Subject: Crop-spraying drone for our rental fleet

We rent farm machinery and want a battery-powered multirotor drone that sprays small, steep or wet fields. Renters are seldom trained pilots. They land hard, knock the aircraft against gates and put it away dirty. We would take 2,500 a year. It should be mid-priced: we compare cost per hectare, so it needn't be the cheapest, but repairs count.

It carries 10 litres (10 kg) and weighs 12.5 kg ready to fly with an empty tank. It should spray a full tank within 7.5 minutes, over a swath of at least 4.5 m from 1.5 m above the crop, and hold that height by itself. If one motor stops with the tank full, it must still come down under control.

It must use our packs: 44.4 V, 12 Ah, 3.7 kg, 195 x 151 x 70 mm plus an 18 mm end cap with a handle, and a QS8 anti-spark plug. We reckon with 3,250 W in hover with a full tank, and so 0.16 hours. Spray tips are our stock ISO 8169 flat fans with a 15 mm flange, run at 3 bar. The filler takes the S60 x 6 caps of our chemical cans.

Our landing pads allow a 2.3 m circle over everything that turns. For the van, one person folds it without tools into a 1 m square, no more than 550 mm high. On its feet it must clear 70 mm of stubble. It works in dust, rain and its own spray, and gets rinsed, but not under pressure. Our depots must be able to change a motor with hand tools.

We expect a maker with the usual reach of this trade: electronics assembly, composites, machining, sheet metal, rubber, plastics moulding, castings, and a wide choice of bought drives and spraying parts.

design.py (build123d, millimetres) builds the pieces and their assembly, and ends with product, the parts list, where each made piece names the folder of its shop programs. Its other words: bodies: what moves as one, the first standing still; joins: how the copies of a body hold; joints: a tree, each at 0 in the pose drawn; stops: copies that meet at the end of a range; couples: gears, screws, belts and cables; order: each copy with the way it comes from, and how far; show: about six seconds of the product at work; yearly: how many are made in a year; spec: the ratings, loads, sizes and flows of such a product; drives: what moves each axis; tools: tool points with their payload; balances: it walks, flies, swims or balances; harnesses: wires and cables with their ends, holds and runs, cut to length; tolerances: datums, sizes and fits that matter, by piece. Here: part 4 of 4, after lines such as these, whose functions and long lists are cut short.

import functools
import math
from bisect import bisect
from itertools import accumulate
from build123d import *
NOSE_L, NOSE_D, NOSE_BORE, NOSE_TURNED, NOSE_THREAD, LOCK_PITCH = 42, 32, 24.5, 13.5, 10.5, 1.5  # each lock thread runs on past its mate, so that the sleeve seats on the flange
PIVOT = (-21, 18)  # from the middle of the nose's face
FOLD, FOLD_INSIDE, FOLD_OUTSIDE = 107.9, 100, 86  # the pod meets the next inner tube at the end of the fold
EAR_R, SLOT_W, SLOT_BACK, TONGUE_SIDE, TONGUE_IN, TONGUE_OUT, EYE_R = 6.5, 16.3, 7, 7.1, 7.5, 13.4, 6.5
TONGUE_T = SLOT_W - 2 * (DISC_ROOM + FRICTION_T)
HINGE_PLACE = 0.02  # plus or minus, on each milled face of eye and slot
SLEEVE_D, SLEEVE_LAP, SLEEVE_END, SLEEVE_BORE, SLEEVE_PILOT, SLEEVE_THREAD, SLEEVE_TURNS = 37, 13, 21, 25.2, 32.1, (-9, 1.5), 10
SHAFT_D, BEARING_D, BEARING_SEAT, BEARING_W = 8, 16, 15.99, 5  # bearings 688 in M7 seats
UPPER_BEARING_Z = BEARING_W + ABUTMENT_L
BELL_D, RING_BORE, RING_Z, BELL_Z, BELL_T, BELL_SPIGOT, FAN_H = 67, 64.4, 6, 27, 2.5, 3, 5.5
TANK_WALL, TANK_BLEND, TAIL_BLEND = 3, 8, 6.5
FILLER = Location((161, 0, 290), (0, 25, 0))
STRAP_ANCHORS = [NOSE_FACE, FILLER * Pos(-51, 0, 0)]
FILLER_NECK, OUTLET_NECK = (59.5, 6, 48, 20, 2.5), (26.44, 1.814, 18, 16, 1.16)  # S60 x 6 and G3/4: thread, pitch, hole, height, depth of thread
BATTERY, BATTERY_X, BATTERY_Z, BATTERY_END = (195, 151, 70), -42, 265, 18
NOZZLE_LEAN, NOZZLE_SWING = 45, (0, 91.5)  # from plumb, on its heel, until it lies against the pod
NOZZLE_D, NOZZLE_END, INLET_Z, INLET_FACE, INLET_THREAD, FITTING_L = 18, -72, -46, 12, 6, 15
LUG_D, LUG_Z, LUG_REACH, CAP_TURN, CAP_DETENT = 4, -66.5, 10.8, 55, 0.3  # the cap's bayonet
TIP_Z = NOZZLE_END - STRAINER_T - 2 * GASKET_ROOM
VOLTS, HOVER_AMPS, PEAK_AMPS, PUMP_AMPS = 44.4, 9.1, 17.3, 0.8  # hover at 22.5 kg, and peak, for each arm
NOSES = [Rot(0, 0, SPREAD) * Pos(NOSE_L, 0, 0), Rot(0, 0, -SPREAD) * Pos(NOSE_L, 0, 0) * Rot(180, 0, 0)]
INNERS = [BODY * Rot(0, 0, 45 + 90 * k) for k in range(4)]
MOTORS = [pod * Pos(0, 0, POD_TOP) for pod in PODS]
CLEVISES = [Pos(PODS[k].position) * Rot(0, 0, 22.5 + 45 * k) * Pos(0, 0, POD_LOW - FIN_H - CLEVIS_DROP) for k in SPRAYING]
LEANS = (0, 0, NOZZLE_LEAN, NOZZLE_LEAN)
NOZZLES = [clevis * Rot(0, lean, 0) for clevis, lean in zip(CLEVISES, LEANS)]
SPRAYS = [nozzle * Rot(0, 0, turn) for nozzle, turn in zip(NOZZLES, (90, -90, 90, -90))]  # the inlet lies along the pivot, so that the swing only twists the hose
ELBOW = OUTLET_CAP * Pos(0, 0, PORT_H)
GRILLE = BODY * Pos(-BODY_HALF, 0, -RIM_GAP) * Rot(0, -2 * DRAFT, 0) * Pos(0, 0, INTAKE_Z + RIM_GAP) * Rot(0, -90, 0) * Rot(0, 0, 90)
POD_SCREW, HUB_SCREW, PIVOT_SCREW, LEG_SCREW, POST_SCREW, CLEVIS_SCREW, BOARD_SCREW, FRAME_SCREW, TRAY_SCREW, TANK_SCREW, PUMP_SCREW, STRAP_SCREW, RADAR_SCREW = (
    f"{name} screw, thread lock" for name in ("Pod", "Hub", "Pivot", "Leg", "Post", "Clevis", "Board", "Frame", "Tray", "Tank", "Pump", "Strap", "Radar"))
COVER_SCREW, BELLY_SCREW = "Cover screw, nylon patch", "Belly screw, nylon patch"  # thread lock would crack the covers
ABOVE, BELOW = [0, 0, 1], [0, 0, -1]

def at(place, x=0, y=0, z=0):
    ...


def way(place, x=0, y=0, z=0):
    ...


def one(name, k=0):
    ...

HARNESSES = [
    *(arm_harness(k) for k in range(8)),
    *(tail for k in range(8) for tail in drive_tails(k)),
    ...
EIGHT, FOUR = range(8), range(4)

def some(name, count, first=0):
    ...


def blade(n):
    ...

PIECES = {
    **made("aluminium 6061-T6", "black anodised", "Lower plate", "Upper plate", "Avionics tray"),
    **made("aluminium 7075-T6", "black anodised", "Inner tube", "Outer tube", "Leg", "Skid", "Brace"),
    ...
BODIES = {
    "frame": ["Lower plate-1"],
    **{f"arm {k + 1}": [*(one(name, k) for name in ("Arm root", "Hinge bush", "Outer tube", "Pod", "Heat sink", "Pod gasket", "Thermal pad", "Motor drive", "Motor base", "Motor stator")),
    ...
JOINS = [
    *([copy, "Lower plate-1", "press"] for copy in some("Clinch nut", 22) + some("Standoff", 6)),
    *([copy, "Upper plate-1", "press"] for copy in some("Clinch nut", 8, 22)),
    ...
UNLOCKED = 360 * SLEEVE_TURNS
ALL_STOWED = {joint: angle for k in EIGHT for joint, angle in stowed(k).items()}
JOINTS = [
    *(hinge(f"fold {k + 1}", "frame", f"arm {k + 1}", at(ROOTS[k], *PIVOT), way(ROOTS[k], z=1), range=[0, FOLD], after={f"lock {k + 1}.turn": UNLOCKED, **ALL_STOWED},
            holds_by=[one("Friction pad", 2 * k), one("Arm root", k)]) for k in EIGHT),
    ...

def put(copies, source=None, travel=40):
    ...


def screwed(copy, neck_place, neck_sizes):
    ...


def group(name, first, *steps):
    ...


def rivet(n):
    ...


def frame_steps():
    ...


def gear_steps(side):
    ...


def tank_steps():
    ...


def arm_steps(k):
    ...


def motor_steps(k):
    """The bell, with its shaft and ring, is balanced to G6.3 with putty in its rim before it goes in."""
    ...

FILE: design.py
def deck_steps():
    return [group("tray", "Avionics tray-1", put(some("Controller damper", 4), ABOVE), put("Flight controller-1", ABOVE)), put("@tray", ABOVE), put(some(TRAY_SCREW, 4), ABOVE),
            put(["Satellite receiver-1", "Radio-1"], ABOVE),
            put(some("Cover gasket", 4), ABOVE), put("Upper cover-1", ABOVE, 50), put(some(COVER_SCREW, 4), ABOVE),
            group("intake", "Intake grille-1", put("Air filter-1", way(GRILLE, z=-1))), put("@intake", way(GRILLE, z=1))]


def nozzle_steps(k):
    down = way(NOZZLES[k], z=-1)
    stack = [one("Nozzle body", k), one("Tip gasket", 2 * k + 1), one("Check strainer", k)]
    cap = {**put(f"@cap {k + 1}", down), "turn": {"at": at(NOZZLES[k]), "axis": down, "angle": CAP_TURN}}
    return [put(one("Nozzle clevis", k), BELOW), put(one(CLEVIS_SCREW, k), BELOW),
            group(f"cap {k + 1}", one("Nozzle cap", k), *(put(copy, way(NOZZLES[k], z=1)) for copy in (one("Spray tip", k), one("Tip gasket", 2 * k)))),
            group(f"spray {k + 1}", one("Nozzle stem", k), *(put(copy, down) for copy in stack), cap, put(one("Nozzle fitting", k), way(SPRAYS[k], -1))),
            put(f"@spray {k + 1}", down), put(one("Nozzle bolt", k), way(CLEVISES[k], y=-1)), put(one("Nozzle nut", k), way(CLEVISES[k], y=1))]


ORDER = [
    *frame_steps(),
    put(some("Arm clamp", 8)[::2], ABOVE),
    *(step for k in FOUR for step in (group(f"inner arm {k + 1}", one("Inner tube", k), put(one("Arm collar", k), way(INNERS[k], -1), 80), put(one("Fork", k), way(INNERS[k], 1), 60), rivet(k)),
                                      put(f"@inner arm {k + 1}", ABOVE))),
    put(some("Arm clamp", 8)[1::2], ABOVE), put(some("Leg post", 4), ABOVE),
    group("deck", "Upper plate-1", put(some("Clinch nut", 8, 22), BELOW)), put("@deck", ABOVE), put(some(FRAME_SCREW, 16) + some(POST_SCREW, 12), ABOVE, 50),
    *gear_steps(0), *gear_steps(1), *tank_steps(),
    *(step for k in EIGHT for step in arm_steps(k) + motor_steps(k)),
    *deck_steps(),
    *(step for k in FOUR for step in nozzle_steps(k)),
    *(put(copies, ABOVE) for copies in (some("Motor fan", 8), some("Propeller hub", 8), some(HUB_SCREW, 16), some("Blade washer", 32)[::2], [blade(n) for n in range(16)],
                                        some("Blade washer", 32)[1::2], some("Wave washer", 16), some("Hub plate", 8), some(PIVOT_SCREW, 16))),
    group("filler", "Filler cap-1", put("Filler gasket-1", way(FILLER, z=-1))), screwed("@filler", FILLER, FILLER_NECK),
    {"put": ["Battery-1", "Battery end-1"], "path": [[0, 0, 2], [-260, 0, 0]]},
    {"put": ["Battery strap-1"], "in_place": "threaded"},
    *(put(one(STRAP_SCREW, n), way(place, z=1), 20) for n, place in enumerate(STRAP_ANCHORS)),
    put("Battery plug-1", [-1, 0, 0]),
]

SPUN = {f"rotor {k + 1}": (-1) ** k * 1440 for k in EIGHT}
INSIDE_ARMS, OUTSIDE_ARMS = ([f"fold {k + 1}" for k in EIGHT[first::2]] for first in (0, 1))  # on each side one arm folds in first, and its neighbour lies outside it
SHOW = [
    {"move": {**ALL_STOWED, **{f"lock {k + 1}.turn": UNLOCKED for k in EIGHT}}, "seconds": 0.6},
    {"move": dict.fromkeys(INSIDE_ARMS, FOLD_INSIDE), "seconds": 0.6},
    {"move": dict.fromkeys(OUTSIDE_ARMS, FOLD_OUTSIDE), "seconds": 0.6},
    {"move": dict.fromkeys(OUTSIDE_ARMS, 0), "seconds": 0.6},
    {"move": dict.fromkeys(INSIDE_ARMS, 0), "seconds": 0.6},
    {"move": {**dict.fromkeys(ALL_STOWED, 0), **{f"lock {k + 1}.turn": 0 for k in EIGHT}, "nozzle 3": -NOZZLE_LEAN, "nozzle 4": -NOZZLE_LEAN}, "seconds": 0.6},
    {"light": True, "seconds": 0.3},
    {"move": {**SPUN, "pump": 1080}, "seconds": 3, "steady": True},
]

product = {
    "name": "Agricultural spraying octocopter drone, 10 litres",
    "yearly": 2500,
    "pieces": PIECES,
    "bodies": BODIES,
    "joins": JOINS,
    "joints": JOINTS,
    # The thread lets go after six turns, and the sleeve is slid the last 6 mm
    "couples": [{"follows": f"lock {k + 1}.slide", "drive": f"lock {k + 1}.turn", "ratio": LOCK_PITCH / 360, "between": [one("Lock sleeve", k), one("Fork", k // 2)]} for k in EIGHT],
    "stops": [*({"joint": f"fold {k + 1}", "at": 0, "between": [one("Arm root", k), one("Fork", k // 2)]} for k in EIGHT),
              *({"joint": f"fold {k + 1}", "at": FOLD, "between": [one("Pod", k), one("Inner tube", (k // 2 - (-1) ** k) % 4)]} for k in EIGHT),
              *({"joint": f"nozzle {n + 1}", "at": -LEANS[n], "between": [one("Nozzle stem", n), one("Nozzle clevis", n)]} for n in FOUR)],
    "drives": [*({"joint": f"rotor {k + 1}", "by": [one("Motor stator", k), one("Motor rotor", k)], "rated": 0.8, "peak": 1.3, "speed": 4900 * 6} for k in EIGHT),
               {"joint": "pump", "by": ["Pump-1", "Pump armature-1"], "rated": 0.08, "peak": 0.2, "speed": 3000 * 6}],
    "tools": [{"on": "Tank-1", "at": [0, 0, BATTERY_Z - TANK_WALL], "payload_kg": 10}],
    "balances": True,  # in flight, by its rotors; on the ground it stands on its skids
    "tolerances": {"Motor base": {"features": [{"at": [0, 0, z + BEARING_W / 2], "d": BEARING_SEAT, "size": [-0.008, 0.01]} for z in (0, UPPER_BEARING_Z)]},  # 16 M7
                   "Motor bell": {"features": [{"at": [0, 0, BELL_T], "d": SHAFT_D, "size": "H7"}]},
                   # Eye and slot set the disc springs' force
                   "Arm root": {"features": [{"at": [PIVOT[0], PIVOT[1] + EYE_R - 1, side * TONGUE_T / 2], "place": HINGE_PLACE} for side in (1, -1)]},
                   "Fork": {"features": [{"at": at(nose, PIVOT[0], PIVOT[1] + EYE_R - 1, side * SLOT_W / 2), "place": HINGE_PLACE} for nose in NOSES for side in (1, -1)]
                            + [{"at": at(nose, -(NOSE_THREAD + SLEEVE_LAP) / 2, -NOSE_D / 2), "size": "h9"} for nose in NOSES]}},  # the sleeve's pilot
    "harnesses": HARNESSES,
    "order": ORDER,
    "show": SHOW,
    "spec": {"grams": 12500, "size": [None, None, 482], "volts": VOLTS, "watts": 3250, "run_hours": 0.16, "use": "outdoor", "rpm": 3700,
             "loads": [{"on": "Motor base-1", "newtons": 50, "way": ABOVE, "at": at(MOTORS[0])}],  # one rotor's full thrust
             "flows": [{"of": "water", "bar": 0, "in": at(FILLER, z=5), "out": at(ELBOW, 0, 20, 15), "bore": 5},
                       {"of": "water", "bar": 3, "in": at(SPRAYS[0], 2 - INLET_FACE - FITTING_L, 0, INLET_Z), "out": at(NOZZLES[0], z=TIP_Z - 7), "bore": 1}]},
}
